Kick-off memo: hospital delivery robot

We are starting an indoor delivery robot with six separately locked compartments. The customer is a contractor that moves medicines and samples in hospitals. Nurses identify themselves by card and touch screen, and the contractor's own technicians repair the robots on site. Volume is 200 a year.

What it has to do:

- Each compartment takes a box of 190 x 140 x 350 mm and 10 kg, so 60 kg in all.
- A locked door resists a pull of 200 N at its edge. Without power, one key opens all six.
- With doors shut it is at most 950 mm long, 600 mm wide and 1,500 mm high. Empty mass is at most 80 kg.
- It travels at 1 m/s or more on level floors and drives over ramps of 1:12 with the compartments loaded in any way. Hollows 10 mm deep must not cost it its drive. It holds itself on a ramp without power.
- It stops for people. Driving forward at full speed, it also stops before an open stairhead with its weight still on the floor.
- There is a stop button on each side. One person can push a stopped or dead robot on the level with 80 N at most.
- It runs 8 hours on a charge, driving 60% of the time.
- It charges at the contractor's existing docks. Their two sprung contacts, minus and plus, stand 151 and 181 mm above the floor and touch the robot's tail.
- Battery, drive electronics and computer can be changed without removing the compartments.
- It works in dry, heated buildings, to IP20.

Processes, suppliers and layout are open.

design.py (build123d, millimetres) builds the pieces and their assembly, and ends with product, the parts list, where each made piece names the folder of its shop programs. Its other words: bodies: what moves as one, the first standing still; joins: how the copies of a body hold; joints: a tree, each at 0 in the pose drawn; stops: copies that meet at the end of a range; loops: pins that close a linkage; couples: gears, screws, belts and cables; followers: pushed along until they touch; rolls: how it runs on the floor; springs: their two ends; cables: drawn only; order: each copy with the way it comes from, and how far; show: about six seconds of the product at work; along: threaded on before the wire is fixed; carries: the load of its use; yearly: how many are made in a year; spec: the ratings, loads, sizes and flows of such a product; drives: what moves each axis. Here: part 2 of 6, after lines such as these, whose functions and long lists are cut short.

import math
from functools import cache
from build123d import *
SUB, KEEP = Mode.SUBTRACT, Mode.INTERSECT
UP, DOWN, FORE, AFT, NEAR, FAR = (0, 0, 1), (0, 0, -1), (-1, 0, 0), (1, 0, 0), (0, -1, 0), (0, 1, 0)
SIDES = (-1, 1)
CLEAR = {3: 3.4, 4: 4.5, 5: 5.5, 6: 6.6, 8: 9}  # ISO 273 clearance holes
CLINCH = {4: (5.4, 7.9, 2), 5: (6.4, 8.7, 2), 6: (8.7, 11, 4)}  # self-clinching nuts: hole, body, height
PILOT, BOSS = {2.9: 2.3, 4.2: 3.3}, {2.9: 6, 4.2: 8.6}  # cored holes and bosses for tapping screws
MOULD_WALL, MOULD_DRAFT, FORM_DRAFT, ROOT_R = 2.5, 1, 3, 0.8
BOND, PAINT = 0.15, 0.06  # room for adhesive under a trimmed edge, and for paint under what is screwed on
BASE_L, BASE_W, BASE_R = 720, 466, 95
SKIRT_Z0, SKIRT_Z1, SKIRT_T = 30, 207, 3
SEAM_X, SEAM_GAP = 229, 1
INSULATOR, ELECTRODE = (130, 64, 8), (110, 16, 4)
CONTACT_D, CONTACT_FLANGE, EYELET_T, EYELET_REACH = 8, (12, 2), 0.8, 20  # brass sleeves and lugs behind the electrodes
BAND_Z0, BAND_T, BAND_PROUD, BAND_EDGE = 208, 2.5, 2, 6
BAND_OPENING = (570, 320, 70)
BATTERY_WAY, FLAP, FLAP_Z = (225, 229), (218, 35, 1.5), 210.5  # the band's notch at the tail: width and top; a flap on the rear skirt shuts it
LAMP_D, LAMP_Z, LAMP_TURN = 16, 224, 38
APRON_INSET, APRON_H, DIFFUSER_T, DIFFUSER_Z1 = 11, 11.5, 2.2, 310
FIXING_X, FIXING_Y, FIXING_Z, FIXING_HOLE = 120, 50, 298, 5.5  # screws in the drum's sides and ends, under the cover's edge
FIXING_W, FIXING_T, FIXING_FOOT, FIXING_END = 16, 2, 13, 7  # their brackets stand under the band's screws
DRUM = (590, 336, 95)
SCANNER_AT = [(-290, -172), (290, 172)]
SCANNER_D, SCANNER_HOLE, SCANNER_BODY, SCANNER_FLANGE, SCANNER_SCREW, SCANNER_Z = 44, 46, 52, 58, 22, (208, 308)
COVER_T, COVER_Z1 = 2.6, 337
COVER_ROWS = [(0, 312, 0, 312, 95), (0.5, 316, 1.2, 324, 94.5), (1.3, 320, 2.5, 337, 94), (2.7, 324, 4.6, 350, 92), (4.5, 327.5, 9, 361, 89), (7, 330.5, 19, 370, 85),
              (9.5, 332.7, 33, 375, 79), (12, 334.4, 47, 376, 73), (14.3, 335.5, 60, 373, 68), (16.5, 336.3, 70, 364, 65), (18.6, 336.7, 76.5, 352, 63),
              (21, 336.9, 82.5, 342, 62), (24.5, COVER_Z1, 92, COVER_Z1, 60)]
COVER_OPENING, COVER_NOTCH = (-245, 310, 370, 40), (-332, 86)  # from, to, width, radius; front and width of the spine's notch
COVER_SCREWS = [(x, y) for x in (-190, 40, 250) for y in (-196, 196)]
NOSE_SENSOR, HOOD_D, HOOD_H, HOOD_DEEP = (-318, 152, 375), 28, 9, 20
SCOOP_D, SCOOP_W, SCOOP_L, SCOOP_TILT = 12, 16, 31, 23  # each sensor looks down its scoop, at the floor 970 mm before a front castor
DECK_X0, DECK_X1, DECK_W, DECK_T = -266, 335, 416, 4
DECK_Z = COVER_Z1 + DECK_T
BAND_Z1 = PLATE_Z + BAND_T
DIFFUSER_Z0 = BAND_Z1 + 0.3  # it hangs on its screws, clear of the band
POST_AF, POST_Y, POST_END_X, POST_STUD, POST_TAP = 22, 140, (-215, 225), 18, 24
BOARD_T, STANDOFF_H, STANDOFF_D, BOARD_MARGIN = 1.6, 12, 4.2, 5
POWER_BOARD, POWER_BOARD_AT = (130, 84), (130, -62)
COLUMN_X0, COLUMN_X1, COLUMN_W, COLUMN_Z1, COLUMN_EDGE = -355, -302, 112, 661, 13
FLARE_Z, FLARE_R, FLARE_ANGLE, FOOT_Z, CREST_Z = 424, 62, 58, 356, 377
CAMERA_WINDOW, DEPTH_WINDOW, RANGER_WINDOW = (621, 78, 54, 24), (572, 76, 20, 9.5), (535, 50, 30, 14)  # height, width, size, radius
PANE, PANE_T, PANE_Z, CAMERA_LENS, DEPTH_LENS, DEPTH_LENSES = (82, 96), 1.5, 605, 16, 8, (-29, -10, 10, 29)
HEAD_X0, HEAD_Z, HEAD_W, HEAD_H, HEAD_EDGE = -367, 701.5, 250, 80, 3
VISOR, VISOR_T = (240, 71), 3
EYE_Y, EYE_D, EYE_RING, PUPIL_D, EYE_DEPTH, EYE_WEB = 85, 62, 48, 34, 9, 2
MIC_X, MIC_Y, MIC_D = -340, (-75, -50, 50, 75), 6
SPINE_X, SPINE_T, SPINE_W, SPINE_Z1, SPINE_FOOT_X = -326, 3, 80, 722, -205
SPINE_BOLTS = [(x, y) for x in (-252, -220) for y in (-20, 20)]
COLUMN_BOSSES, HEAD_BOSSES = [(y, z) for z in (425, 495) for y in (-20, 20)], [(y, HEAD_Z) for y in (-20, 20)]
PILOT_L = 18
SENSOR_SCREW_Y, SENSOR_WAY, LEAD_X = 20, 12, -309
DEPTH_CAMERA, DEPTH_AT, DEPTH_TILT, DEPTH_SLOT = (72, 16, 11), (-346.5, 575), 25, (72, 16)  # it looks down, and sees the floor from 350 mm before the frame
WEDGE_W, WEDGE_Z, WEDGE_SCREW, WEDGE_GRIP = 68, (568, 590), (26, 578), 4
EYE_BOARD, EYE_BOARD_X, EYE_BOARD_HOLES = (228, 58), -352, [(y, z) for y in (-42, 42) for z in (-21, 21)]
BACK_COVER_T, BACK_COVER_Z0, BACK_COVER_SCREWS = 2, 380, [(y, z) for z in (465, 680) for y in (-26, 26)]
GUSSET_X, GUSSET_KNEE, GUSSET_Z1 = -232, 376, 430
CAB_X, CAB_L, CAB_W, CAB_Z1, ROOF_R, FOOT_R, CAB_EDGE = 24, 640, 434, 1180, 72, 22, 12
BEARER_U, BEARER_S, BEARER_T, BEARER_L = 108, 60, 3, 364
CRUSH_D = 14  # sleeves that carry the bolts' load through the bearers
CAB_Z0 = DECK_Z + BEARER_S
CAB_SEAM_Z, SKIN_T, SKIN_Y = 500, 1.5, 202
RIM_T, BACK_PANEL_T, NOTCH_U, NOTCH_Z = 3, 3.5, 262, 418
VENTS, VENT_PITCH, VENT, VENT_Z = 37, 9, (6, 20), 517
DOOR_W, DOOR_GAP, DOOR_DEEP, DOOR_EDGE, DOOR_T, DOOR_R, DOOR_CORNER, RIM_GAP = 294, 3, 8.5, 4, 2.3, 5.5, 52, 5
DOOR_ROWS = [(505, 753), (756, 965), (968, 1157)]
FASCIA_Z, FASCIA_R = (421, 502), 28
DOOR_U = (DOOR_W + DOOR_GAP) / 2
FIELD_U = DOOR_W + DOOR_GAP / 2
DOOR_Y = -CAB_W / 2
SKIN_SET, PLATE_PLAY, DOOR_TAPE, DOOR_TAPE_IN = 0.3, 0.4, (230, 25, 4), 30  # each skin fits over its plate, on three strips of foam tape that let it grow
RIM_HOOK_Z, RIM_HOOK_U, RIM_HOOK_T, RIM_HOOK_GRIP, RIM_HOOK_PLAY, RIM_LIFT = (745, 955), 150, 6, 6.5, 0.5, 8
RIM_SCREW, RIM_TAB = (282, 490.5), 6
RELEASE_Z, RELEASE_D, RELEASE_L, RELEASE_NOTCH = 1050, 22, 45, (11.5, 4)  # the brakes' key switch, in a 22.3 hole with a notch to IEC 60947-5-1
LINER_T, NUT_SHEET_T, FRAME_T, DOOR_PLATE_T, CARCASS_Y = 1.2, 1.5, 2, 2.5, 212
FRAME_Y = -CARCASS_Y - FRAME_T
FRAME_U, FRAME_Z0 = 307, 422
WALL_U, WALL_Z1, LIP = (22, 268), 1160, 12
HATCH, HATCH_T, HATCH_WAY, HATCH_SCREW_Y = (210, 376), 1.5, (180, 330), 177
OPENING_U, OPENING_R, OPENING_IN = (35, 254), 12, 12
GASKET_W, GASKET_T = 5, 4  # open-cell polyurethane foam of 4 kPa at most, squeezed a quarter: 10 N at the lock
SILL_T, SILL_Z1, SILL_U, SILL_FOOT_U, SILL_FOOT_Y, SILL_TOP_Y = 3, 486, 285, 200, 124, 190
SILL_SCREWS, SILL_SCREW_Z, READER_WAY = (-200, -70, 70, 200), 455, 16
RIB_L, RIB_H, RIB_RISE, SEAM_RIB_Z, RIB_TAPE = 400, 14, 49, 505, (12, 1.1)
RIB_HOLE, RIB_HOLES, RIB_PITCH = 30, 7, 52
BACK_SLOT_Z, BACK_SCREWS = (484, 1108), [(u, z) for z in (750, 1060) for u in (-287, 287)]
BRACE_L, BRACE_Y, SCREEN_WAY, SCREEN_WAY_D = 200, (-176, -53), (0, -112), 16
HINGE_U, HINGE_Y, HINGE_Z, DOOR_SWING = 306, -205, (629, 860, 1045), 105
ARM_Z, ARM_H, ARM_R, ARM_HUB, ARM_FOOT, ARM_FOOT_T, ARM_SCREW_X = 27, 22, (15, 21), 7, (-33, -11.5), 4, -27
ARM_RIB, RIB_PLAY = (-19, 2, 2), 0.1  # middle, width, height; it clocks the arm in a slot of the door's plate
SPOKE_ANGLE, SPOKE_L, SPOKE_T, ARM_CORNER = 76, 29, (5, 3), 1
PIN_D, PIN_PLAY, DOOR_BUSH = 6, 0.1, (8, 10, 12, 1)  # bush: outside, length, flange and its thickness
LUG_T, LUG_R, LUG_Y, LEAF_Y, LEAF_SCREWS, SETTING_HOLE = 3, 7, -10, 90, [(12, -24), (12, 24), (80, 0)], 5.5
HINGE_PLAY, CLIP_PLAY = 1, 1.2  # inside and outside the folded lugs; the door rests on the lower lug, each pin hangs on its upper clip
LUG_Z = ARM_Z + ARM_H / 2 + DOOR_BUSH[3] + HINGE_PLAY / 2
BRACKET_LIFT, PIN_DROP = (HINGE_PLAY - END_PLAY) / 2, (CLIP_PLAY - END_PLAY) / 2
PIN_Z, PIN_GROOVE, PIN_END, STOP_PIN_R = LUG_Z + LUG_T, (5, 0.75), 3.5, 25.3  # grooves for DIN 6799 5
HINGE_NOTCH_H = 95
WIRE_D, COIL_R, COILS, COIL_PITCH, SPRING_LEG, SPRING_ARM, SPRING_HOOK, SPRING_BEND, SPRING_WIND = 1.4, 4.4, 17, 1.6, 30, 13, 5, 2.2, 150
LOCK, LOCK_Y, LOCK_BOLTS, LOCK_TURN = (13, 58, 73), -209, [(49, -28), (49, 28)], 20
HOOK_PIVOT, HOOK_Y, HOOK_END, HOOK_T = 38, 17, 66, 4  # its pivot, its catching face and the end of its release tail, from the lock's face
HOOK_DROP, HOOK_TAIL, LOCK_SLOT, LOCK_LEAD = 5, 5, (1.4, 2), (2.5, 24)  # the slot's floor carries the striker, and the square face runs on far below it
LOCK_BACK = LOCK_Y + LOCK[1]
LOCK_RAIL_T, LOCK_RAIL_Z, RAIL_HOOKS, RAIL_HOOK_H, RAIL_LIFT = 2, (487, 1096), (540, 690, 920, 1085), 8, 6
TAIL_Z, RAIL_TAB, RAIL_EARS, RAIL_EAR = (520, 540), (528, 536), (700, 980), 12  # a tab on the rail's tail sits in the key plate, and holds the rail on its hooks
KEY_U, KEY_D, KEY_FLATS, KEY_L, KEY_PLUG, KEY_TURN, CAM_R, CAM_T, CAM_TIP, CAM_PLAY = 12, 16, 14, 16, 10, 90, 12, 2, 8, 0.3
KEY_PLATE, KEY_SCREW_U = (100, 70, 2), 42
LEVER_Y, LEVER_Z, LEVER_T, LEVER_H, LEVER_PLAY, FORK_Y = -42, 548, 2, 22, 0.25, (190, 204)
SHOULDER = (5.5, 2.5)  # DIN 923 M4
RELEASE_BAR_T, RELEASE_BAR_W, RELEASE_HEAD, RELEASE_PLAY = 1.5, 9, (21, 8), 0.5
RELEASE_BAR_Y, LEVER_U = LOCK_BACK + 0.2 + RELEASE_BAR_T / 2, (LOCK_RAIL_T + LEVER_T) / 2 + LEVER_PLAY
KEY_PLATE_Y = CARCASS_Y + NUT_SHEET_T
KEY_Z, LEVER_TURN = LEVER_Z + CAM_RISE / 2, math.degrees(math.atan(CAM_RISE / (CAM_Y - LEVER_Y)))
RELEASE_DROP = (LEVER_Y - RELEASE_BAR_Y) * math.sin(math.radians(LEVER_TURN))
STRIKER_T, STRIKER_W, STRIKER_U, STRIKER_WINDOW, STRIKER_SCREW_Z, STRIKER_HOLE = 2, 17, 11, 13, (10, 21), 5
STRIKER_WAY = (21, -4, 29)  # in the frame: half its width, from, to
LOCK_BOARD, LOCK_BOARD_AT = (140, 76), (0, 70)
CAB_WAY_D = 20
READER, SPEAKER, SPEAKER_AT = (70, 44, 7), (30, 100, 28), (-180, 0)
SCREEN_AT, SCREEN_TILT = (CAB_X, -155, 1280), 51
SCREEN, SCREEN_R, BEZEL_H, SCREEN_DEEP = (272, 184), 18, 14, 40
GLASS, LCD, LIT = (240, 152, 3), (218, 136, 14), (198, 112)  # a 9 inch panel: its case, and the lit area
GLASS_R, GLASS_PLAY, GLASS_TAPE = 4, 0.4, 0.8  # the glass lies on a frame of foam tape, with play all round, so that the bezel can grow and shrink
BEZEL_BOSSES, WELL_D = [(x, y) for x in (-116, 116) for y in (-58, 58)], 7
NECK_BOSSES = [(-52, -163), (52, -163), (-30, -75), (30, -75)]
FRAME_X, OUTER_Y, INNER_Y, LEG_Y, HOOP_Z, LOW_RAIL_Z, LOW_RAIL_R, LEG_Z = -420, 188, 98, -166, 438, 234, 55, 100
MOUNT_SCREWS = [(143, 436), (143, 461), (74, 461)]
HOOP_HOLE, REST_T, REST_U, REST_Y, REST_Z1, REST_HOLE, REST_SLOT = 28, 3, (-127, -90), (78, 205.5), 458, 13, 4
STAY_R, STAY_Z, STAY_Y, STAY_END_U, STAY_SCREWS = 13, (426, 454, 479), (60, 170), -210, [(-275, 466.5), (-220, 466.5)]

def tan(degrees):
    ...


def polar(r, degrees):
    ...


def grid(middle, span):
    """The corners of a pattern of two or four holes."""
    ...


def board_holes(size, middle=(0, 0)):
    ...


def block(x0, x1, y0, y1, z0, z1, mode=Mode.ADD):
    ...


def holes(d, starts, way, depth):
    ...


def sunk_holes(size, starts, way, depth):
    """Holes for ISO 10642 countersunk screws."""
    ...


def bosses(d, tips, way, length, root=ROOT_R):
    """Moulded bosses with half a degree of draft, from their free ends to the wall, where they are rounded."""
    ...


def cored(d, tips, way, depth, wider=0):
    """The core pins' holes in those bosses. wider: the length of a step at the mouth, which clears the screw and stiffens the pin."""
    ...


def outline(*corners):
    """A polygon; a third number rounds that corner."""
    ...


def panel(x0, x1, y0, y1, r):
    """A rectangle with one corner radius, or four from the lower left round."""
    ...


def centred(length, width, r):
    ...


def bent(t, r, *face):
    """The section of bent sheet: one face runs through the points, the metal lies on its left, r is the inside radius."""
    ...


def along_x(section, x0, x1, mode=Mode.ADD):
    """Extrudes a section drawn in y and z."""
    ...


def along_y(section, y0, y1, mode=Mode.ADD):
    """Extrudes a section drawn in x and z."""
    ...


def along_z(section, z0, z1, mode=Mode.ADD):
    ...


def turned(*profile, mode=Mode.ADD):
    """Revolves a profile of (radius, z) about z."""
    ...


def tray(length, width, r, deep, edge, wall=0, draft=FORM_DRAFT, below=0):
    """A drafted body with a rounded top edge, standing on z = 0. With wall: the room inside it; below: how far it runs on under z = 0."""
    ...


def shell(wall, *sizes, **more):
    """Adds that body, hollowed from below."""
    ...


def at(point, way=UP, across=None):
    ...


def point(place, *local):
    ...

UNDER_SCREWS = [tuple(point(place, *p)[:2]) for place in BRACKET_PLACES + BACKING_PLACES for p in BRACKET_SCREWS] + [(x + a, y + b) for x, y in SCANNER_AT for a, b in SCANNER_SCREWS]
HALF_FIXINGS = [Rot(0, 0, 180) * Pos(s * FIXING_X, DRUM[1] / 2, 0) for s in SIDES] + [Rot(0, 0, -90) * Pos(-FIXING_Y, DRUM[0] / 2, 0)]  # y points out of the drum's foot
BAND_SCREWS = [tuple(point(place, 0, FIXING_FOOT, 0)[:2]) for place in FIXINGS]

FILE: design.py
def contact_profile():
    flange, t = CONTACT_FLANGE
    return [(CONTACT_D / 2 - 0.3, INSULATOR[2]), (CONTACT_D / 2, INSULATOR[2] - 0.3), (CONTACT_D / 2, -SKIRT_T), (flange / 2, -SKIRT_T), (flange / 2, -SKIRT_T - t)]


def make_contact_sleeve():
    """The screw clamps electrode, sleeve and lug, metal on metal; skirt and insulator are only held between them."""
    with BuildPart() as sleeve:
        turned((CLEAR[4] / 2, INSULATOR[2]), *contact_profile(), (CLEAR[4] / 2, -SKIRT_T - CONTACT_FLANGE[1]))
    return sleeve.part


BAND = (BASE_L + 2 * BAND_PROUD, BASE_W + 2 * BAND_PROUD, BASE_R + BAND_PROUD, BAND_Z1 - BAND_Z0, BAND_EDGE)
BAND_DRAFT = 1.5
BAND_HOLES = [(CLEAR[4], BAND_SCREWS), (CLEAR[6], UNDER_SCREWS)]  # the wide ones clear the tips of screws in the plate


def lamp_plane(s):
    """Where an amber lamp sits on a rear corner of the waist band."""
    out = Vector(*polar(1, s * (90 - LAMP_TURN)), 0)
    reach = BAND[2] - (LAMP_Z - BAND_Z0) * tan(BAND_DRAFT)
    return Plane(Vector(BASE_L / 2 - BASE_R, s * (BASE_W / 2 - BASE_R), LAMP_Z - BAND_Z0) + out * reach, z_dir=out + Vector(0, 0, tan(BAND_DRAFT)))


def make_waist_band():
    with BuildPart() as band:
        shell(BAND_T, *BAND, draft=BAND_DRAFT)
        along_z(centred(*BAND_OPENING), 0, BAND[3], SUB)
        block(BASE_L / 2 - 10, BASE_L, -BATTERY_WAY[0] / 2, BATTERY_WAY[0] / 2, 0, BATTERY_WAY[1] - BAND_Z0, SUB)
        for d, places in ((SCANNER_HOLE, SCANNER_AT), *BAND_HOLES):
            holes(d, [(x, y, BAND[3]) for x, y in places], DOWN, BAND_T)
        for plane in map(lamp_plane, SIDES):
            holes(LAMP_D, [plane.origin], -plane.z_dir, 2 * BAND_T)
    return band.part


def diffuser_body(wall=0, below=0):
    """A low apron with a drum in its middle; the scanners look over the one and past the other."""
    with BuildPart() as body:
        add(tray(BASE_L - 2 * APRON_INSET, BASE_W - 2 * APRON_INSET, BASE_R - APRON_INSET, APRON_H, 7, wall, below=below))
        with Locations((0, 0, APRON_H - wall)):
            add(tray(*DRUM, DIFFUSER_Z1 - DIFFUSER_Z0 + 5, 8, wall))
        foot = [e for e in body.edges() if abs(e.center().Z - APRON_H + wall) < 0.01 and abs(e.center().X) < DRUM[0] / 2 + 1 and abs(e.center().Y) < DRUM[1] / 2 + 1]
        fillet(foot, 6 + wall)
    return body.part


def drum_y(z, wall=0):
    """The drum's face at this height, from its foot. With wall: its inner face."""
    return -wall - (z - DIFFUSER_Z0 - APRON_H + wall) * tan(FORM_DRAFT)


PARTING = math.degrees(math.atan2(SCANNER_AT[1][1], SCANNER_AT[1][0]))  # the diffuser's seam runs through both scanners
TO_PARTING = Pos(0, 0, -DIFFUSER_Z0) * Rot(0, 0, -PARTING)
FIXING_SEAT = at((0, drum_y(FIXING_Z), FIXING_Z), (0, *polar(1, FORM_DRAFT)))
DRUM_T = (drum_y(FIXING_Z) - drum_y(FIXING_Z, DIFFUSER_T)) * polar(1, FORM_DRAFT)[0]
DIFFUSER_HOLES = [Plane(TO_PARTING * place * FIXING_SEAT) for place in HALF_FIXINGS]


def make_light_diffuser():
    """One of two like halves, which meet at the scanners; their seam lies along x. With its three screws out, a half slides from under the cover and bares the electrics."""
    with BuildPart() as diffuser:
        add(diffuser_body(), rotation=(0, 0, -PARTING))
        add(diffuser_body(DIFFUSER_T, 1), rotation=(0, 0, -PARTING), mode=SUB)
        block(-BASE_L, BASE_L, -BASE_W, -SEAM_GAP / 4, 0, DIFFUSER_Z1 - DIFFUSER_Z0, KEEP)
        holes(SCANNER_HOLE, [point(TO_PARTING, x, y, DIFFUSER_Z0) for x, y in SCANNER_AT], UP, 2 * APRON_H)
        for plane in DIFFUSER_HOLES:
            holes(FIXING_HOLE, [plane.origin], -plane.z_dir, 2 * DRUM_T)
    return diffuser.part


def make_diffuser_bracket():
    foot, top, seat = BAND_Z1 + FIXING_T, FIXING_Z + FIXING_END, Plane(FIXING_SEAT)
    with BuildPart() as bracket:
        along_x(bent(FIXING_T, FIXING_T, (FIXING_FOOT + FIXING_END, foot), (drum_y(foot, DIFFUSER_T), foot), (drum_y(top, DIFFUSER_T), top)), -FIXING_W / 2, FIXING_W / 2)
        holes(CLEAR[4], [(0, FIXING_FOOT, foot)], DOWN, FIXING_T)
        holes(CLINCH[4][0], [seat.origin], -seat.z_dir, DRUM_T + 2 * FIXING_T)
    return bracket.part


def cover_points(side, side_z, nose, nose_z, r):
    """The front of one ring of the top cover: level along the sides, rising over the nose."""
    x0, y, start = nose - BASE_L / 2, BASE_W / 2 - side, -120
    half = [(start, y, 0), ((start + x0 + r) / 2, y, 0), (x0 + r, y, 0.06)]
    half += [(x0 + r + polar(r, a)[0], y - r + polar(r, a)[1], rise) for a, rise in ((105, 0.18), (120, 0.38), (135, 0.6), (150, 0.8), (165, 0.93), (180, 1))]
    half += [(x0, (y - r) * k / 4, 1) for k in (3, 2, 1)]
    return [Vector(a, b, side_z + (nose_z - side_z) * rise) for a, b, rise in half + [(x0, 0, 1)] + [(a, -b, rise) for a, b, rise in half[::-1]]]


def cover_ring(points):
    """A spline through these points, closed round the tail."""
    run = [0, 62, 124, 149, 174, 199, 224, 249, 274, 312, 350, 388]
    front = Edge.make_spline(points, [Vector(FORE), Vector(AFT)], parameters=run + [426] + [852 - s for s in run[::-1]], scale=False)
    x, y, z = points[0]
    inset = BASE_W / 2 - y
    with BuildLine() as tail:
        FilletPolyline((x, -y, z), (BASE_L / 2 - inset, -y, z), (BASE_L / 2 - inset, y, z), (x, y, z), radius=BASE_R - inset)
    return Wire([front, *tail.edges()])


@cache
def cover_body(wall=0):
    """The top cover, filled. With wall: the room inside it."""
    rows, up = [cover_points(*row) for row in COVER_ROWS], Vector(UP)
    if wall:
        nose = cover_body().faces().sort_by(Axis.X)[0]
        foot, *flank, top = [[nose.normal_at(p) for p in row] for row in rows]
        outward = [[(n - up * n.Z).normalized() for n in foot], *flank, [up] * len(top)]
        rows = [[p - n * wall for p, n in zip(*pair)] for pair in zip(rows, outward)]
    return Solid.make_loft([cover_ring(row) for row in rows])


def cover_opening():
    (x0, x1, wide, r), (front, notch) = COVER_OPENING, COVER_NOTCH
    half = [(front, notch / 2, 8), (x0, notch / 2, 4), (x0, wide / 2, r), (x1, wide / 2, r)]
    return outline(*half, *[(x, -y, k) for x, y, k in half[::-1]])


def hood_plan(play=0):
    """A round hood, and the scoop that runs forward from it."""
    with BuildSketch() as plan:
        Circle(HOOD_D / 2 - play)
        with Locations((-SCOOP_L / 2, 0)):
            SlotOverall(SCOOP_L - 2 * play, SCOOP_W - 2 * play)
    return plan.sketch


def make_top_cover():
    with BuildPart() as cover:
        add(cover_body())
        add(cover_body(COVER_T), mode=SUB)
        along_z(cover_opening(), COVER_Z1 - 10, CAB_Z0, SUB)
        holes(CLEAR[4], [(x, y, COVER_Z1 + 1) for x, y in COVER_SCREWS], DOWN, 2 * COVER_T)
        for s in SIDES:
            along_z(Pos(NOSE_SENSOR[0], s * NOSE_SENSOR[1]) * hood_plan(), COVER_Z1, CAB_Z0, SUB)
    return cover.part


# ---------------------------------------------------------------- column and head

def facing_forward(x):
    """A sketch plane at x whose normal points to the nose."""
    return Plane((x, 0, 0), NEAR, FORE)


def column_body(wall=0, past=0):
    """The column with its flared foot, run on past its top and into the cover."""
    half, r = COLUMN_W / 2 - wall, FLARE_R + wall
    knee = FLARE_Z - r * tan(FLARE_ANGLE / 2)
    side = [(half, COLUMN_Z1 + 40 + past), (half, knee, r), (half + (knee - 330 + past) * tan(FLARE_ANGLE), 330 - past)]
    with BuildPart() as body:
        extrude(facing_forward(COLUMN_X1 + past) * outline(*side, *[(-c[0], *c[1:]) for c in side[::-1]]), COLUMN_X1 + past - COLUMN_X0 - wall, taper=MOULD_DRAFT)
        fillet([e for e in body.faces().sort_by(Axis.X)[0].edges() if abs(e.center().Y) > 1], COLUMN_EDGE - wall)
    return body.part


def column_seat():
    """What the column's foot keeps clear of: the cover's nose, with a little play."""
    with BuildPart() as seat:
        add(cover_body().moved(Location((-0.4, 0, 0.6))))
        # Behind the crest the foot stays level
        along_y(outline((SPINE_X, FOOT_Z), (DECK_X0, FOOT_Z), (DECK_X0, CREST_Z + (DECK_X0 - SPINE_X) * tan(MOULD_DRAFT)), (SPINE_X, CREST_Z)), -COLUMN_W, COLUMN_W)
    return seat.part


def column_windows():
    with BuildPart() as windows:
        for z, wide, high, r in (CAMERA_WINDOW, DEPTH_WINDOW, RANGER_WINDOW):
            along_x(panel(-wide / 2, wide / 2, z - high / 2, z + high / 2, r), COLUMN_X0 - 1, COLUMN_X0 + MOULD_WALL)
    return windows.part


def make_column_shell():
    tips, deep = [(SPINE_X, y, z) for y, z in COLUMN_BOSSES], SPINE_X - COLUMN_X0 - MOULD_WALL
    with BuildPart() as column:
        add(column_body())
        add(column_body(MOULD_WALL, 1), mode=SUB)
        block(COLUMN_X0 - 1, COLUMN_X1, -BASE_W, BASE_W, FOOT_Z, COLUMN_Z1, KEEP)
        add(column_seat(), mode=SUB)
        add(column_windows(), mode=SUB)
        add(bosses(BOSS[4.2], tips, FORE, deep))
        cored(PILOT[4.2], tips, FORE, deep, deep - PILOT_L)
    return column.part


HEAD = (HEAD_W, HEAD_H, HEAD_H / 2 - 0.5, COLUMN_X1 - HEAD_X0, HEAD_EDGE)
HEAD_PLANE = Plane((COLUMN_X1, 0, HEAD_Z), NEAR, FORE)


def head_notch():
    """Where the spine enters the head from below."""
    with BuildPart() as notch:
        extrude(Plane((0, -HEAD_H / 2, 0), AFT, UP) * centred(SPINE_W + 6, 16, 0), COLUMN_X1 - SPINE_X + 3, taper=3)
    return notch.part


def make_head_shell(drilled=True):
    """Drawn with its open back on z = 0 and its face upward."""
    face = HEAD[3] - MOULD_WALL
    long = [(y, z - HEAD_Z, COLUMN_X1 - SPINE_X) for y, z in HEAD_BOSSES]
    short = [(y, z, COLUMN_X1 - EYE_BOARD_X) for y, z in EYE_BOARD_HOLES]
    with BuildPart() as head:
        shell(MOULD_WALL, *HEAD, draft=MOULD_DRAFT)
        add(head_notch(), mode=SUB)
        holes(EYE_D + 0.2, [(s * EYE_Y, 0, face) for s in SIDES], UP, MOULD_WALL)
        add(bosses(BOSS[4.2], long, UP, face - long[0][2]))
        cored(PILOT[4.2], long, UP, face - long[0][2], face - long[0][2] - PILOT_L)
        add(bosses(BOSS[2.9], short, UP, face - short[0][2]))
        cored(PILOT[2.9], short, UP, face - short[0][2])
        if drilled:
            holes(MIC_D, [(y, HEAD_H / 2, COLUMN_X1 - MIC_X) for y in MIC_Y], NEAR, 2 * MOULD_WALL)
    return head.part


def make_visor():
    with BuildPart() as visor:
        with BuildSketch():
            SlotOverall(*VISOR)
            with GridLocations(2 * EYE_Y, 0, 2, 1):
                Circle(EYE_D / 2 + 0.1, mode=SUB)
        extrude(amount=VISOR_T)
    return visor.part


def make_eye_lens():
    """A light guide: ring and pupil stand on one thin web."""
    with BuildPart() as lens:
        turned((0, 0), (EYE_D / 2, 0), (EYE_D / 2, EYE_DEPTH - 0.5), (EYE_D / 2 - 0.5, EYE_DEPTH), (EYE_RING / 2, EYE_DEPTH), (EYE_RING / 2, EYE_WEB), (PUPIL_D / 2, EYE_WEB), (PUPIL_D / 2, EYE_DEPTH), (0, EYE_DEPTH))
    return lens.part


def make_sensor_pane():
    with BuildPart() as pane:
        along_z(centred(*PANE, 5), 0, PANE_T)
        holes(CAMERA_LENS + 1, [(0, CAMERA_WINDOW[0] - PANE_Z, 0)], UP, PANE_T)
        with BuildSketch():
            with Locations((0, DEPTH_WINDOW[0] - PANE_Z)):
                RectangleRounded(*DEPTH_SLOT, 6)
        extrude(amount=PANE_T, mode=SUB)
    return pane.part


SENSOR_SCREWS = [(s * SENSOR_SCREW_Y, w[0]) for w in (CAMERA_WINDOW, RANGER_WINDOW) for s in SIDES]
WEDGE_SCREWS = [(s * WEDGE_SCREW[0], WEDGE_SCREW[1]) for s in SIDES]
SENSOR_WAY_Z = (CAMERA_WINDOW[0], WEDGE_SCREW[1], RANGER_WINDOW[0])
EYE_WAY_Z = HEAD_Z - 22
SPINE_WEB, SPINE_BACK_X = SPINE_W / 2 - 2 * SPINE_T, COLUMN_X1 - 2


def make_spine():
    with BuildPart() as spine:
        along_y(bent(SPINE_T, SPINE_T, (SPINE_X, SPINE_Z1), (SPINE_X, DECK_Z), (SPINE_FOOT_X, DECK_Z)), -SPINE_WEB, SPINE_WEB)
        along_z(bent(SPINE_T, SPINE_T, (SPINE_BACK_X, SPINE_W / 2), (SPINE_X, SPINE_W / 2), (SPINE_X, -SPINE_W / 2), (SPINE_BACK_X, -SPINE_W / 2)), DECK_Z + 14, COLUMN_Z1)
        ways = [(0, z) for z in (*SENSOR_WAY_Z, EYE_WAY_Z)]
        for d, places in ((CLEAR[4], COLUMN_BOSSES + HEAD_BOSSES), (CLEAR[3], SENSOR_SCREWS + WEDGE_SCREWS), (STANDOFF_D, BACK_COVER_SCREWS), (SENSOR_WAY, ways)):
            holes(d, [(SPINE_X, y, z) for y, z in places], AFT, SPINE_T)
        holes(CLEAR[6], [(x, y, DECK_Z) for x, y in SPINE_BOLTS], UP, SPINE_T)
    return spine.part


def make_spine_gusset():
    """Drawn flat: y is the height. It carries a push on the head round the spine's bend."""
    x, z = SPINE_X + SPINE_T, DECK_Z + SPINE_T
    with BuildPart() as gusset:
        along_z(outline((x + 4, z), (GUSSET_X, z), (GUSSET_X, z + 6, 2), (SPINE_BACK_X, GUSSET_KNEE, 10), (SPINE_BACK_X, GUSSET_Z1 - 12, 3), (x + 6, GUSSET_Z1, 2), (x, GUSSET_Z1), (x, z + 4)), -SPINE_T / 2, SPINE_T / 2)
    return gusset.part


DEPTH_PLANE = Plane((DEPTH_AT[0], 0, DEPTH_AT[1]), NEAR, (-polar(1, DEPTH_TILT)[0], 0, -polar(1, DEPTH_TILT)[1])).offset(-DEPTH_CAMERA[2])


def make_camera_wedge():
    seats = [DEPTH_PLANE.from_local_coords((s * SENSOR_SCREW_Y, 0, -WEDGE_GRIP)) for s in SIDES]
    with BuildPart() as wedge:
        block(COLUMN_X0, SPINE_X, -WEDGE_W / 2, WEDGE_W / 2, *WEDGE_Z)
        split(bisect_by=DEPTH_PLANE, keep=Keep.BOTTOM)
        holes(CLEAR[3], seats, DEPTH_PLANE.z_dir, WEDGE_GRIP)
        holes(6.5, seats, -DEPTH_PLANE.z_dir, 4 * WEDGE_GRIP)
        holes(PILOT[2.9], [(SPINE_X, y, z) for y, z in WEDGE_SCREWS], FORE, 8)
        for d, deep in ((SENSOR_WAY, SPINE_X - COLUMN_X0), (SENSOR_WAY + 3, 3)):  # for the lead, and its grommet
            holes(d, [(SPINE_X, 0, WEDGE_SCREW[1])], FORE, deep)
    return wedge.part


def make_column_back():
    with BuildPart() as back:
        with BuildSketch():
            with Locations((0, HEAD_Z)):
                SlotOverall(HEAD_W, HEAD_H)
            add(panel(-COLUMN_W / 2, COLUMN_W / 2, BACK_COVER_Z0, HEAD_Z, 0))
        extrude(amount=BACK_COVER_T)
        holes(CLEAR[3], [(y, z, 0) for y, z in BACK_COVER_SCREWS], UP, BACK_COVER_T)
    return back.part


def make_eye_board():
    with BuildPart() as board:
        with BuildSketch():
            SlotOverall(*EYE_BOARD)
        extrude(amount=BOARD_T)
        holes(3.2, [(y, z, 0) for y, z in EYE_BOARD_HOLES], UP, BOARD_T)
        holes(11, [(y, z - HEAD_Z, 0) for y, z in HEAD_BOSSES], UP, BOARD_T)
    return board.part


def plain_board(size):
    with BuildPart() as board:
        along_z(centred(*size, 3), 0, BOARD_T)
        holes(3.2, [(x, y, 0) for x, y in board_holes(size)], UP, BOARD_T)
    return board.part


def make_power_board():
    return plain_board(POWER_BOARD)


def make_lock_board():
    return plain_board(LOCK_BOARD)


# ---------------------------------------------------------------- cabinet; x is u, from its middle

CAB_BOLTS = [(a * BEARER_U, b * POST_Y) for a in SIDES for b in SIDES]


def make_bearer():
    with BuildPart() as bearer:
        along_y(centred(BEARER_S, BEARER_S, 2 * BEARER_T), -BEARER_L / 2, BEARER_L / 2)
        along_y(centred(BEARER_S - 2 * BEARER_T, BEARER_S - 2 * BEARER_T, BEARER_T), -BEARER_L, BEARER_L, SUB)
        for d, deep in ((CLEAR[8], BEARER_S), (CRUSH_D + 0.3, BEARER_T)):
            holes(d, [(0, s * POST_Y, BEARER_S / 2) for s in SIDES], DOWN, deep)
    return bearer.part


def make_crush_sleeve():
    with BuildPart() as sleeve:
        turned((CLEAR[8] / 2, BEARER_T), (CRUSH_D / 2, BEARER_T), (CRUSH_D / 2, BEARER_S), (CLEAR[8] / 2, BEARER_S))
    return sleeve.part


def make_plinth():
    u = CAB_L / 2
    with BuildPart() as plinth:
        along_y(bent(SKIN_T, FOOT_R - SKIN_T, (-u, CAB_SEAM_Z), (-u, CAB_Z0), (u, CAB_Z0), (u, CAB_SEAM_Z)), BOND - SKIN_Y, SKIN_Y - BOND)
        for d, places in ((CLEAR[8], CAB_BOLTS), (CAB_WAY_D, [(0, 0)]), (STANDOFF_D, board_holes(LOCK_BOARD, LOCK_BOARD_AT))):
            holes(d, [(x, y, CAB_Z0) for x, y in places], UP, SKIN_T)
        holes(8, [(-u, y, z) for y, z in MOUNT_SCREWS], AFT, SKIN_T)
        with BuildSketch(Plane.YZ.offset(-u)):  # for the hoops
            with Locations((INNER_Y, HOOP_Z), (OUTER_Y, HOOP_Z)):
                Circle(HOOP_HOLE / 2)
            add(panel(OUTER_Y, CAB_W / 2, HOOP_Z - HOOP_HOLE / 2, HOOP_Z + HOOP_HOLE / 2, 0))
        extrude(amount=SKIN_T, mode=SUB)
        with BuildSketch(Plane.XY.offset(CAB_Z0)):  # for the speaker
            with Locations(SPEAKER_AT):
                with GridLocations(0, 8, 1, 9):
                    SlotOverall(SPEAKER[0] - 10, 4)
        extrude(amount=SKIN_T, mode=SUB)
    return plinth.part


def make_wrap():
    u, z0 = CAB_L / 2, CAB_SEAM_Z + SEAM_GAP
    with BuildPart() as wrap:
        along_y(bent(SKIN_T, ROOF_R - SKIN_T, (u, z0), (u, CAB_Z1), (-u, CAB_Z1), (-u, z0)), BOND - SKIN_Y, SKIN_Y - BOND)
        with BuildSketch(Plane.YZ.offset(-u)):
            with Locations((0, VENT_Z)):
                with GridLocations(VENT_PITCH, 0, VENTS, 1):
                    SlotOverall(VENT[1], VENT[0], rotation=90)
        extrude(amount=SKIN_T, mode=SUB)
        for d, places in ((CLEAR[4], NECK_BOSSES), (SCREEN_WAY_D, [SCREEN_WAY])):
            holes(d, [(x, y, CAB_Z1) for x, y in places], DOWN, SKIN_T)
    return wrap.part


CAB_MID_Z = (CAB_Z0 + CAB_Z1) / 2
SIDE_TRAY = (CAB_L, CAB_Z1 - CAB_Z0, (FOOT_R, FOOT_R, ROOF_R, ROOF_R), CAB_W / 2 - SKIN_Y, CAB_EDGE)


RIM_SCREWS = grid((0, RIM_SCREW[1]), (2 * RIM_SCREW[0], 0))


def rim_opening():
    """Round the doors and the fascia, and open at the foot; heights from the cabinet's middle."""
    u, foot, tip, z = FIELD_U + RIM_GAP, NOTCH_Z - CAB_MID_Z, RIM_SCREW[0] - RIM_TAB, RIM_SCREW[1] - CAB_MID_Z
    tab = [(u, z - 2 * RIM_TAB, 3.5), (tip, z - 2 * RIM_TAB, 4), (tip, z + RIM_TAB, 4), (u, z + RIM_TAB, 3.5)]
    half = [(NOTCH_U, foot - 40), (NOTCH_U, foot), (u, foot, FASCIA_R + 3), *tab, (u, DOOR_ROWS[2][1] + 4 - CAB_MID_Z, DOOR_CORNER + 4)]
    return outline(*half, *[(-c[0], *c[1:]) for c in half[::-1]])


def make_door_rim():
    """Drawn flat, the outside upward."""
    with BuildPart() as rim:
        shell(RIM_T, *SIDE_TRAY)
        along_z(rim_opening(), -1, 2 * CAB_EDGE, SUB)
        holes(CLEAR[4], [(u, z - CAB_MID_Z, 0) for u, z in RIM_SCREWS], UP, 2 * CAB_EDGE)
    return rim.part


def make_rim_hook():
    """Bonded in the rim's rounded edge. Drawn about the edge of the frame's face, with x outward and y inward."""
    wall, deep, throat = CAB_L / 2 - RIM_T - FRAME_U, SIDE_TRAY[3] - RIM_T, FRAME_T + 0.2
    back = [(RIM_HOOK_PLAY, 0), (wall - deep * tan(FORM_DRAFT), 0, CAB_EDGE - RIM_T), (wall - tan(FORM_DRAFT), deep - 1)]
    finger = [(-RIM_HOOK_GRIP, deep / 2, 1), (-RIM_HOOK_GRIP, throat + 1), (2 - RIM_HOOK_GRIP, throat), (RIM_HOOK_PLAY, throat)]
    with BuildPart() as hook:
        along_z(outline(*back, *finger), -RIM_HOOK_T / 2, RIM_HOOK_T / 2)
    return hook.part

BACK_HOLES = [(CLEAR[5], [(u, SILL_SCREW_Z) for u in SILL_SCREWS]), (CLEAR[4], BACK_SCREWS)]


def back_notch():
    return panel(-NOTCH_U, NOTCH_U, NOTCH_Z - CAB_MID_Z - 40, NOTCH_Z - CAB_MID_Z, 8)


def key_window():
    long, high, _ = KEY_PLATE
    return Pos(0, KEY_Z - CAB_MID_Z) * centred(long + 4, high + 4, 7)


def release_hole():
    reach, wide = RELEASE_NOTCH
    with BuildSketch() as hole:
        with Locations((0, RELEASE_Z - CAB_MID_Z)):
            Circle(RELEASE_D / 2 + 0.15)
            SlotCenterPoint((0, reach / 2), (0, reach), wide)
    return hole.sketch


def make_back_panel():
    with BuildPart() as back:
        shell(BACK_PANEL_T, *SIDE_TRAY)
        for opening in (back_notch(), key_window(), release_hole()):
            along_z(opening, -1, 2 * CAB_EDGE, SUB)
        for d, places in BACK_HOLES:
            holes(d, [(u, z - CAB_MID_Z, 0) for u, z in places], UP, 2 * CAB_EDGE)
    return back.part


def door_tray(row, corner=None):
    """Sizes of a door's skin; corner: the upper left (3) or upper right (2) one follows the roof."""
    return DOOR_W, DOOR_ROWS[row][1] - DOOR_ROWS[row][0], [DOOR_CORNER if k == corner else DOOR_R for k in range(4)], DOOR_DEEP, DOOR_EDGE


FASCIA_TRAY = (2 * FIELD_U, FASCIA_Z[1] - FASCIA_Z[0], (FASCIA_R, FASCIA_R, DOOR_R, DOOR_R), DOOR_DEEP, DOOR_EDGE)


def skin(sizes):
    with BuildPart() as door:
        shell(DOOR_T, *sizes)
    return door.part


def make_low_door():
    return skin(door_tray(0))


def make_middle_door():
    return skin(door_tray(1))


def make_top_front_door():
    return skin(door_tray(2, 3))


def make_top_rear_door():
    return skin(door_tray(2, 2))


def make_fascia():
    return skin(FASCIA_TRAY)


def door_nuts(row):
    """For the hinge arms and the striker of a rear door, from its middle."""
    z = HINGE_Z[row] - sum(DOOR_ROWS[row]) / 2
    return grid((HINGE_U + ARM_SCREW_X - DOOR_U, z), (0, 2 * ARM_Z)) + [(STRIKER_U - DOOR_U, z + rise) for rise in STRIKER_SCREW_Z]


def door_plate(row, corner=None):  # lies inside a door's skin
    wide, high, radii, *_ = door_tray(row, corner)
    inset = DOOR_T + PLATE_PLAY + DOOR_PLATE_T * tan(FORM_DRAFT)
    with BuildPart() as plate:
        along_z(centred(wide - 2 * inset, high - 2 * inset, [r - inset for r in radii]), -DOOR_PLATE_T / 2, DOOR_PLATE_T / 2)
        holes(CLINCH[4][0], [(x, y, DOOR_PLATE_T / 2) for x, y in door_nuts(row)], DOWN, DOOR_PLATE_T)
        with Locations(*[(x - ARM_SCREW_X + ARM_RIB[0], y) for x, y in door_nuts(row)[:2]]):
            Box(ARM_RIB[1] + 2 * RIB_PLAY, ARM_H + 6 * RIB_PLAY, DOOR_PLATE_T, mode=SUB)
    return plate.part


def make_low_door_plate():
    return door_plate(0)


def make_middle_door_plate():
    return door_plate(1)


def make_top_door_plate():
    return door_plate(2, 2)


# ---------------------------------------------------------------- inside of the cabinet

OPENING_W, OPENING_MID = OPENING_U[1] - OPENING_U[0], sum(OPENING_U) / 2


def opening_h(row):
    return DOOR_ROWS[row][1] - DOOR_ROWS[row][0] - 2 * OPENING_IN


def gasket(row):
    with BuildPart() as ring:
        along_z(centred(OPENING_W + 2 * GASKET_W, opening_h(row) + 2 * GASKET_W, OPENING_R + GASKET_W), 0, GASKET_T)
        along_z(centred(OPENING_W, opening_h(row), OPENING_R), 0, GASKET_T, SUB)
    return ring.part


def make_low_gasket():
    return gasket(0)


def make_middle_gasket():
    return gasket(1)


def make_top_gasket():
    return gasket(2)


def make_sill():
    z0 = CAB_Z0 + SKIN_T
    half = [(SILL_FOOT_U, z0 - 1), (SILL_FOOT_U, z0 + 14, 3), (SILL_U, z0 + 24, 3), (SILL_U, SILL_Z1 + 1)]
    with BuildPart() as sill:
        along_x(bent(SILL_T, SILL_T, (SILL_FOOT_Y, z0), (CARCASS_Y, z0), (CARCASS_Y, SILL_Z1), (SILL_TOP_Y, SILL_Z1)), -SILL_U, SILL_U)
        along_y(outline(*half, *[(-c[0], *c[1:]) for c in half[::-1]]), 0, CAB_W, KEEP)
        holes(CLEAR[8], [(s * BEARER_U, POST_Y, z0) for s in SIDES], UP, SILL_T)
        for d, places in ((CLINCH[5][0], SILL_SCREWS), (READER_WAY, [0])):
            holes(d, [(u, CARCASS_Y, SILL_SCREW_Z) for u in places], NEAR, SILL_T)
        sunk_holes(4, [(u, CARCASS_Y, z) for u, z in STAY_SCREWS], NEAR, SILL_T)
    return sill.part


def make_liner_wall():
    """Its outer face lies on x = 0; the lips point to +x, into the compartments."""
    with BuildPart() as wall:
        along_z(bent(LINER_T, LINER_T, (LIP, CARCASS_Y), (0, CARCASS_Y), (0, -CARCASS_Y), (LIP, -CARCASS_Y)), SILL_Z1, WALL_Z1)
    return wall.part


def side_wall(s):
    """An outer wall. A jig sets the hinges in its wide holes before it is welded in."""
    with BuildPart() as wall:
        add(make_liner_wall())
        holes(SETTING_HOLE, [(0, -s * (HINGE_Y + y), row + BRACKET_LIFT + z) for row in HINGE_Z for y, z in LEAF_SCREWS], AFT, LINER_T)
    return wall.part


def make_front_wall():
    return side_wall(-1)


def make_rear_wall():
    return side_wall(1)


def make_shelf(t=LINER_T):
    x, y = (WALL_U[1] - WALL_U[0]) / 2 - LINER_T, CARCASS_Y - 2 * LINER_T
    with BuildPart() as shelf:
        along_y(bent(t, t, (x, -LIP), (x, 0), (-x, 0), (-x, -LIP)), -y, y)
    return shelf.part


HATCH_SCREWS = grid((0, 0), (0, 2 * HATCH_SCREW_Y))


def make_locker_floor():
    """Its opening gives the way to the cabinet's bolts, the lock board and the speaker."""
    with BuildPart() as floor:
        add(make_shelf(NUT_SHEET_T))
        along_z(centred(*HATCH_WAY, 15), -NUT_SHEET_T, 0, SUB)
        holes(CLINCH[4][0], [(x, y, 0) for x, y in HATCH_SCREWS], DOWN, NUT_SHEET_T)
    return floor.part


def make_hatch():
    with BuildPart() as hatch:
        along_z(centred(*HATCH, 15), 0, HATCH_T)
        holes(CLEAR[4], [(x, y, 0) for x, y in HATCH_SCREWS], UP, HATCH_T)
    return hatch.part


def carcass_face():
    margin = CAB_L / 2 - FRAME_U
    return panel(-FRAME_U, FRAME_U, FRAME_Z0, CAB_Z1 - margin, (10, 10, ROOF_R - margin, ROOF_R - margin))


def make_front_frame():
    """Drawn flat: y is the height."""
    with BuildPart() as frame:
        along_z(carcass_face(), 0, FRAME_T)
        with BuildSketch():
            for row, z in enumerate(HINGE_Z):
                with Locations(*grid((0, sum(DOOR_ROWS[row]) / 2), (2 * OPENING_MID, 0))):
                    RectangleRounded(OPENING_W, opening_h(row), OPENING_R)
                with Locations(*grid((0, z), (2 * FRAME_U, 0))):  # the hinges slide in through these
                    RectangleRounded(2 * (FRAME_U - WALL_U[1]) + 1, HINGE_NOTCH_H, 2)
                add(panel(-STRIKER_WAY[0], STRIKER_WAY[0], z + STRIKER_WAY[1], z + STRIKER_WAY[2], 2))
            with Locations(*[(0, z) for z in RAIL_HOOKS]):  # the lock rail hangs in these
                Rectangle(LOCK_RAIL_T + 0.3, RAIL_HOOK_H + RAIL_LIFT + 0.5, align=(Align.CENTER, Align.MIN))
            with Locations(*[(s * FRAME_U, z + RIM_LIFT) for s in SIDES for z in RIM_HOOK_Z]):  # the rim's hooks pass through these
                RectangleRounded(2 * RIM_HOOK_GRIP + 3, RIM_HOOK_T + 3, 1)
        extrude(amount=FRAME_T, mode=SUB)
        for d, places in ((CLEAR[5], [(u, SILL_SCREW_Z) for u in SILL_SCREWS]), (READER_WAY, [(0, SILL_SCREW_Z)]), (CLINCH[4][0], RIM_SCREWS)):
            holes(d, [(u, z, 0) for u, z in places], UP, FRAME_T)
    return frame.part


KEY_SCREWS = [(s * KEY_SCREW_U, KEY_Z) for s in SIDES]


def make_back_sheet():
    """The lock rail comes out through its slot."""
    with BuildPart() as sheet:
        along_z(carcass_face(), 0, NUT_SHEET_T)
        along_z(panel(-WALL_U[0], WALL_U[0], *BACK_SLOT_Z, 3), 0, NUT_SHEET_T, SUB)
        for d, places in (BACK_HOLES[0], (CLINCH[4][0], BACK_SCREWS + KEY_SCREWS)):
            holes(d, [(u, z, 0) for u, z in places], UP, NUT_SHEET_T)
    return sheet.part


RIB_W = CAB_L / 2 - SKIN_T - RIB_TAPE[1] - WALL_U[1]


def make_wall_rib():
    """Welded to an outer wall, which it stiffens at a hinge; the skin is taped to its other flange."""
    x = RIB_W
    with BuildPart() as rib:
        along_y(bent(LINER_T, LINER_T, (0, RIB_H), (0, 0), (x, 0), (x, RIB_H)), -RIB_L / 2, RIB_L / 2)
        with Locations((x / 2, 0)):
            with GridLocations(0, RIB_PITCH, 1, RIB_HOLES):
                Hole(RIB_HOLE / 2)
    return rib.part


def make_roof_brace():
    top = CAB_Z1 - SKIN_T
    with BuildPart() as brace:
        along_x(bent(SKIN_T, SKIN_T, (BRACE_Y[1], WALL_Z1), (BRACE_Y[1], top), (BRACE_Y[0], top), (BRACE_Y[0], WALL_Z1)), -BRACE_L / 2, BRACE_L / 2)
        for d, places in ((CLEAR[4], NECK_BOSSES), (SCREEN_WAY_D, [SCREEN_WAY])):
            holes(d, [(x, y, top) for x, y in places], DOWN, SKIN_T)
    return brace.part


# The pieces of a hinge are drawn about its pin, with +x pointing away from the door.
def on_spoke(along, behind):
    """A point along the spoke of a shut door, and so far behind its leading face."""
    return polar(math.hypot(along, behind), SPOKE_ANGLE - math.degrees(math.atan2(behind, along)))


PIN_R, DOOR_BACK = (PIN_D - PIN_PLAY) / 2, DOOR_Y - HINGE_Y
STOP_PIN = polar(STOP_PIN_R, SPOKE_ANGLE + DOOR_SWING + math.degrees(math.asin(PIN_R / STOP_PIN_R)))


def arm_section():
    """A gooseneck: the door swings out round the rim, until the spoke's tip meets the stop pin."""
    inner, outer, top = *ARM_R, DOOR_BACK + ARM_FOOT_T
    heel, instep = (ARM_FOOT[1], -math.sqrt(inner**2 - ARM_FOOT[1] ** 2)), (-math.sqrt(outer**2 - top**2), top)
    root = on_spoke(math.sqrt(ARM_HUB**2 - SPOKE_T[0] ** 2), SPOKE_T[0])
    with BuildSketch() as section:
        with BuildLine():
            Polyline(root, on_spoke(outer, SPOKE_T[0]), on_spoke(SPOKE_L, SPOKE_T[1]), on_spoke(SPOKE_L, 0), on_spoke(outer, 0))
            ThreePointArc(on_spoke(outer, 0), (-outer, 0), instep)
            Polyline(instep, (ARM_FOOT[0], top), (ARM_FOOT[0], DOOR_BACK), (ARM_FOOT[1], DOOR_BACK), heel)
            ThreePointArc(heel, (-inner, 0), on_spoke(inner, 0))
            Line(on_spoke(inner, 0), on_spoke(ARM_HUB, 0))
            ThreePointArc(on_spoke(ARM_HUB, 0), (-ARM_HUB, 0), root)
        make_face()
        fillet(section.vertices(), ARM_CORNER)
        x, wide, high = ARM_RIB
        add(panel(x - wide / 2, x + wide / 2, DOOR_BACK - high, DOOR_BACK + 1, (0.5, 0.5, 0, 0)))
    return section.sketch


def make_hinge_arm():
    with BuildPart() as arm:
        along_z(arm_section(), -ARM_H / 2, ARM_H / 2)
        holes(DOOR_BUSH[0], [(0, 0, ARM_H / 2)], DOWN, ARM_H)
        sunk_holes(4, [(ARM_SCREW_X, DOOR_BACK + ARM_FOOT_T, 0)], NEAR, ARM_FOOT_T)
    return arm.part


LEAF_X = WALL_U[1] - HINGE_U


def make_hinge_bracket():
    z, root = LUG_Z + LUG_T, LEAF_X + 2 * LUG_T + 1
    with BuildPart() as bracket:
        along_y(bent(LUG_T, LUG_T, (LUG_R, z), (LEAF_X, z), (LEAF_X, -z), (LUG_R, -z)), LUG_Y, LEAF_Y)
        along_z(outline((LEAF_X - 1, LUG_Y), (-18, LUG_Y, 5), (-10, -LUG_R, 5), (LUG_R, -LUG_R, LUG_R - 0.5), (LUG_R, LUG_R, LUG_R - 0.5), (root + 12, 40, 10), (root + 12, LEAF_Y, 4), (LEAF_X - 1, LEAF_Y)), -z, z, KEEP)
        holes(PIN_D, [(0, 0, z), (*STOP_PIN, z)], DOWN, 2 * z)
        holes(CLINCH[4][0], [(LEAF_X, y, z) for y, z in LEAF_SCREWS], AFT, LUG_T)
    return bracket.part


def pin_profile():
    groove, (d, wide) = PIN_Z + CLIP_PLAY / 2, PIN_GROOVE
    return [(PIN_R, groove), (d / 2, groove), (d / 2, groove + wide), (PIN_R, groove + wide), (PIN_R, PIN_Z + PIN_END - 0.5), (PIN_R - 0.5, PIN_Z + PIN_END), (0, PIN_Z + PIN_END)]


def make_hinge_pin():
    """Each hinge has two: the pivot and the stop."""
    with BuildPart() as pin:
        turned(*[(r, -z) for r, z in pin_profile()[::-1]], *pin_profile())
    return pin.part


# The spring lies between the two arms. One leg hooks behind a spoke; the other bears on the stop pin. It is left-handed, so that shutting the door winds it tighter.
HOOK_AT = Vector(on_spoke(SPRING_ARM, SPOKE_T[0] + WIRE_D / 2))
HOOK_LEG = math.sqrt(HOOK_AT.length**2 - COIL_R**2)
HOOK_HEADING = math.degrees(math.atan2(HOOK_AT.Y, HOOK_AT.X) - math.asin(COIL_R / HOOK_AT.length))
LEG_BEND = PIN_R + WIRE_D / 2  # past the stop pin the leg turns along the door, clear of the arm's foot
LEG_HEADING = math.degrees(math.atan2(STOP_PIN[1], STOP_PIN[0]) + math.asin((COIL_R + LEG_BEND) / STOP_PIN_R)) % 360
COIL_Z = COILS * COIL_PITCH / 2
LEG_ROOT, LEG_TIP = Vector(*polar(COIL_R, LEG_HEADING - 90), -COIL_Z), Vector(-SPRING_LEG, STOP_PIN[1] - LEG_BEND, -COIL_Z)


def make_door_spring():
    top, knee, half = Vector(*polar(COIL_R, HOOK_HEADING + 90), COIL_Z), HOOK_AT + Vector(0, 0, COIL_Z), WIRE_D / 2 + 0.02
    heel = Vector(STOP_PIN[0] + LEG_BEND * tan(LEG_HEADING / 2 - 90), LEG_TIP.Y, -COIL_Z)
    with BuildPart() as spring:
        turned((COIL_R - half, -COIL_Z - half), (COIL_R + half, -COIL_Z - half), (COIL_R + half, COIL_Z + half), (COIL_R - half, COIL_Z + half))
        for root, corner, tip, r in ((LEG_ROOT, heel, LEG_TIP, LEG_BEND), (top, knee, knee + Vector(0, 0, SPRING_BEND + SPRING_HOOK), SPRING_BEND)):
            with BuildLine() as leg:
                FilletPolyline(root, corner, tip, radius=r)
            with BuildSketch(Plane(root, z_dir=corner - root)):
                Circle(WIRE_D / 2)
            sweep(path=leg.wire())
    return spring.part


def make_striker():
    """It is set to its lock in two wide holes."""
    catch = LOCK_Y + HOOK_Y
    with BuildPart() as striker:
        along_x(bent(STRIKER_T, STRIKER_T, (DOOR_Y, STRIKER_SCREW_Z[1] + 6), (DOOR_Y, -STRIKER_T / 2), (catch + 5, -STRIKER_T / 2)), -STRIKER_W / 2, STRIKER_W / 2)
        along_z(panel(-STRIKER_WINDOW / 2, STRIKER_WINDOW / 2, catch - 12, catch, 0.8), -STRIKER_T, STRIKER_T, SUB)
        holes(STRIKER_HOLE, [(0, DOOR_Y, z) for z in STRIKER_SCREW_Z], FAR, STRIKER_T)
    return striker.part


LOCK_SCREWS = [(LOCK_Y + y, row + z) for row in HINGE_Z for y, z in LOCK_BOLTS]
EAR_SCREWS = [(LOCK_BACK + RELEASE_BAR_T + 4, z) for z in RAIL_EARS]  # their heads and nuts keep the bar on the ears


def make_lock_rail():
    """It hangs in the front frame by four hooks, and its tail runs to the key plate. Its ears guide the release bar."""
    t, (z0, z1), (low, high), tab, lip, end = LOCK_RAIL_T, LOCK_RAIL_Z, TAIL_Z, RAIL_TAB, FRAME_Y - 0.1, KEY_PLATE_Y - 0.3
    throat = LEVER_Z - LEVER_H / 2 - RELEASE_DROP - 2
    with BuildPart() as rail:
        along_x(outline((-CARCASS_Y, z0), (LOCK_BACK, z0, 20), (LEVER_Y, low, 20), (end, low, 3), (end, tab[0]), (end + 5, tab[0], 1), (end + 5, tab[1], 1), (end, tab[1]), (end, high, 2),
                        (LEVER_Y, LEVER_Z + LEVER_H / 2, 20), (LOCK_BACK + 12, throat, 10), (LOCK_BACK, throat, 1), (LOCK_BACK, z1, 3), (-CARCASS_Y, z1)), -t / 2, t / 2)
        for z in RAIL_HOOKS:
            foot, top = z - RAIL_LIFT + 1, z + RAIL_HOOK_H
            along_x(outline((-CARCASS_Y, z), (lip, z), (lip, foot, 1), (lip - 2.5, foot, 1), (lip - 2.5, top, 1), (-CARCASS_Y, top)), -t / 2, t / 2)
        for z in RAIL_EARS:
            along_x(panel(LOCK_BACK, LOCK_BACK + RAIL_EAR, z - RAIL_EAR / 2, z + RAIL_EAR / 2, (0, 3, 3, 0)), -t / 2, t / 2)
        for d, places in ((CLEAR[4], LOCK_SCREWS), (4.1, EAR_SCREWS + [(LEVER_Y, LEVER_Z)])):
            holes(d, [(-t / 2, y, z) for y, z in places], AFT, t)
    return rail.part


def make_release_bar():
    """Drawn flat: y is the height. A head stands over the tails of each pair of locks; the ends of its slots are its stops."""
    half, (wide, high), over = RELEASE_BAR_W / 2, RELEASE_HEAD, HOOK_TAIL / 2 + RELEASE_PLAY
    with BuildPart() as bar:
        with BuildSketch():
            add(panel(-half, half, LEVER_Z, HINGE_Z[-1] + over + high, 0))
            with Locations((0, LEVER_Z)):
                RectangleRounded(RELEASE_BAR_W + 2 * LEVER_U, LEVER_H, 2)
            with Locations(*[(0, z + over + high / 2) for z in HINGE_Z]):
                RectangleRounded(wide, high, 0.5)
            with Locations(*[(0, z + RELEASE_DROP / 2) for z in RAIL_EARS]):
                Rectangle(LOCK_RAIL_T + 2 * LEVER_PLAY, RAIL_EAR + RELEASE_DROP, mode=SUB)
            with Locations((LEVER_U, LEVER_Z)):
                Rectangle(LEVER_T + 2 * LEVER_PLAY, CAM_TIP + CAM_PLAY, mode=SUB)
        extrude(amount=RELEASE_BAR_T / 2, both=True)
    return bar.part


def make_release_lever():
    """Drawn flat about its pivot: x is the robot's y. Its round nose lies in the bar, and the key's cam in its fork."""
    nose, (root, end), gap = RELEASE_BAR_Y - LEVER_Y, [y - LEVER_Y for y in FORK_Y], (CAM_TIP + CAM_PLAY) / 2
    half = [(nose, CAM_TIP / 2 - 1), (nose + CAM_TIP, CAM_TIP / 2 - 1, 10), (0, LEVER_H / 2, 20), (root - 30, gap + 1, 20), (root - 5, gap + 4, 10), (end, gap + 4, 1)]
    with BuildPart() as lever:
        with BuildSketch():
            add(outline(*half, *[(c[0], -c[1], *c[2:]) for c in half[::-1]]))
            with Locations((nose, 0)):
                Circle(CAM_TIP / 2)
            add(outline((root, -gap, 2), (end - 2, -gap), (end + 1, -gap - 2), (end + 1, gap + 2), (end - 2, gap), (root, gap, 2)), mode=SUB)
            Circle(SHOULDER[0] / 2 + 0.1, mode=SUB)
        extrude(amount=LEVER_T / 2, both=True)
    return lever.part


def key_section(play=0):
    """The barrel of a 16 mm cam lock, with its two flats."""
    with BuildSketch() as section:
        Circle(KEY_D / 2 + play)
        Rectangle(KEY_FLATS + 2 * play, 2 * KEY_D, mode=KEEP)
    return section.sketch


def make_key_plate():
    """Drawn flat about the height of the key: y is upward."""
    long, high, t = KEY_PLATE
    foot, top = (z - KEY_Z for z in RAIL_TAB)
    with BuildPart() as plate:
        along_z(centred(long, high, 5), 0, t)
        along_z(Pos(KEY_U, 0) * key_section(0.1), 0, t, SUB)
        block(-LOCK_RAIL_T / 2 - 0.2, LOCK_RAIL_T / 2 + 0.2, foot - 1, top + 0.3, 0, t, SUB)
        holes(CLEAR[4], [(u, 0, 0) for u, _ in KEY_SCREWS], UP, t)
    return plate.part


# ---------------------------------------------------------------- screen

SCREEN_PLACE = Location(SCREEN_AT, (SCREEN_TILT, 0, 0))
BEZEL = (*SCREEN, SCREEN_R, BEZEL_H, 5)
SCREEN_BACK = (*SCREEN, SCREEN_R, SCREEN_DEEP - BEZEL_H, 10)
GLASS_SEAT = BEZEL_H - GLASS[2] - GLASS_TAPE


def glass_outline(grown=0):
    return centred(GLASS[0] + 2 * grown, GLASS[1] + 2 * grown, GLASS_R + grown)


def display_way():
    return centred(LCD[0] + 2, LCD[1] + 2, 2)


def make_screen_bezel():
    """Drawn with its joint face on z = 0."""
    tips = [(x, y, 0) for x, y in BEZEL_BOSSES]
    floor, sunk = GLASS_SEAT - MOULD_WALL, BEZEL_H - GLASS_SEAT
    with BuildPart() as bezel:
        shell(MOULD_WALL, *BEZEL)
        extrude(at((0, 0, BEZEL_H - MOULD_WALL), DOWN, AFT) * glass_outline(GLASS_PLAY + MOULD_WALL), sunk, taper=MOULD_DRAFT)
        extrude(at((0, 0, BEZEL_H), DOWN, AFT) * glass_outline(GLASS_PLAY + sunk * tan(MOULD_DRAFT)), sunk, taper=MOULD_DRAFT, mode=SUB)
        along_z(display_way(), 0, BEZEL_H, SUB)
        add(bosses(BOSS[2.9], tips, UP, floor))
        cored(PILOT[2.9], tips, UP, floor)
    return bezel.part


def screw_wells():
    return bosses(WELL_D, [(x, y, MOULD_WALL) for x, y in BEZEL_BOSSES], UP, SCREEN_BACK[3], root=0)
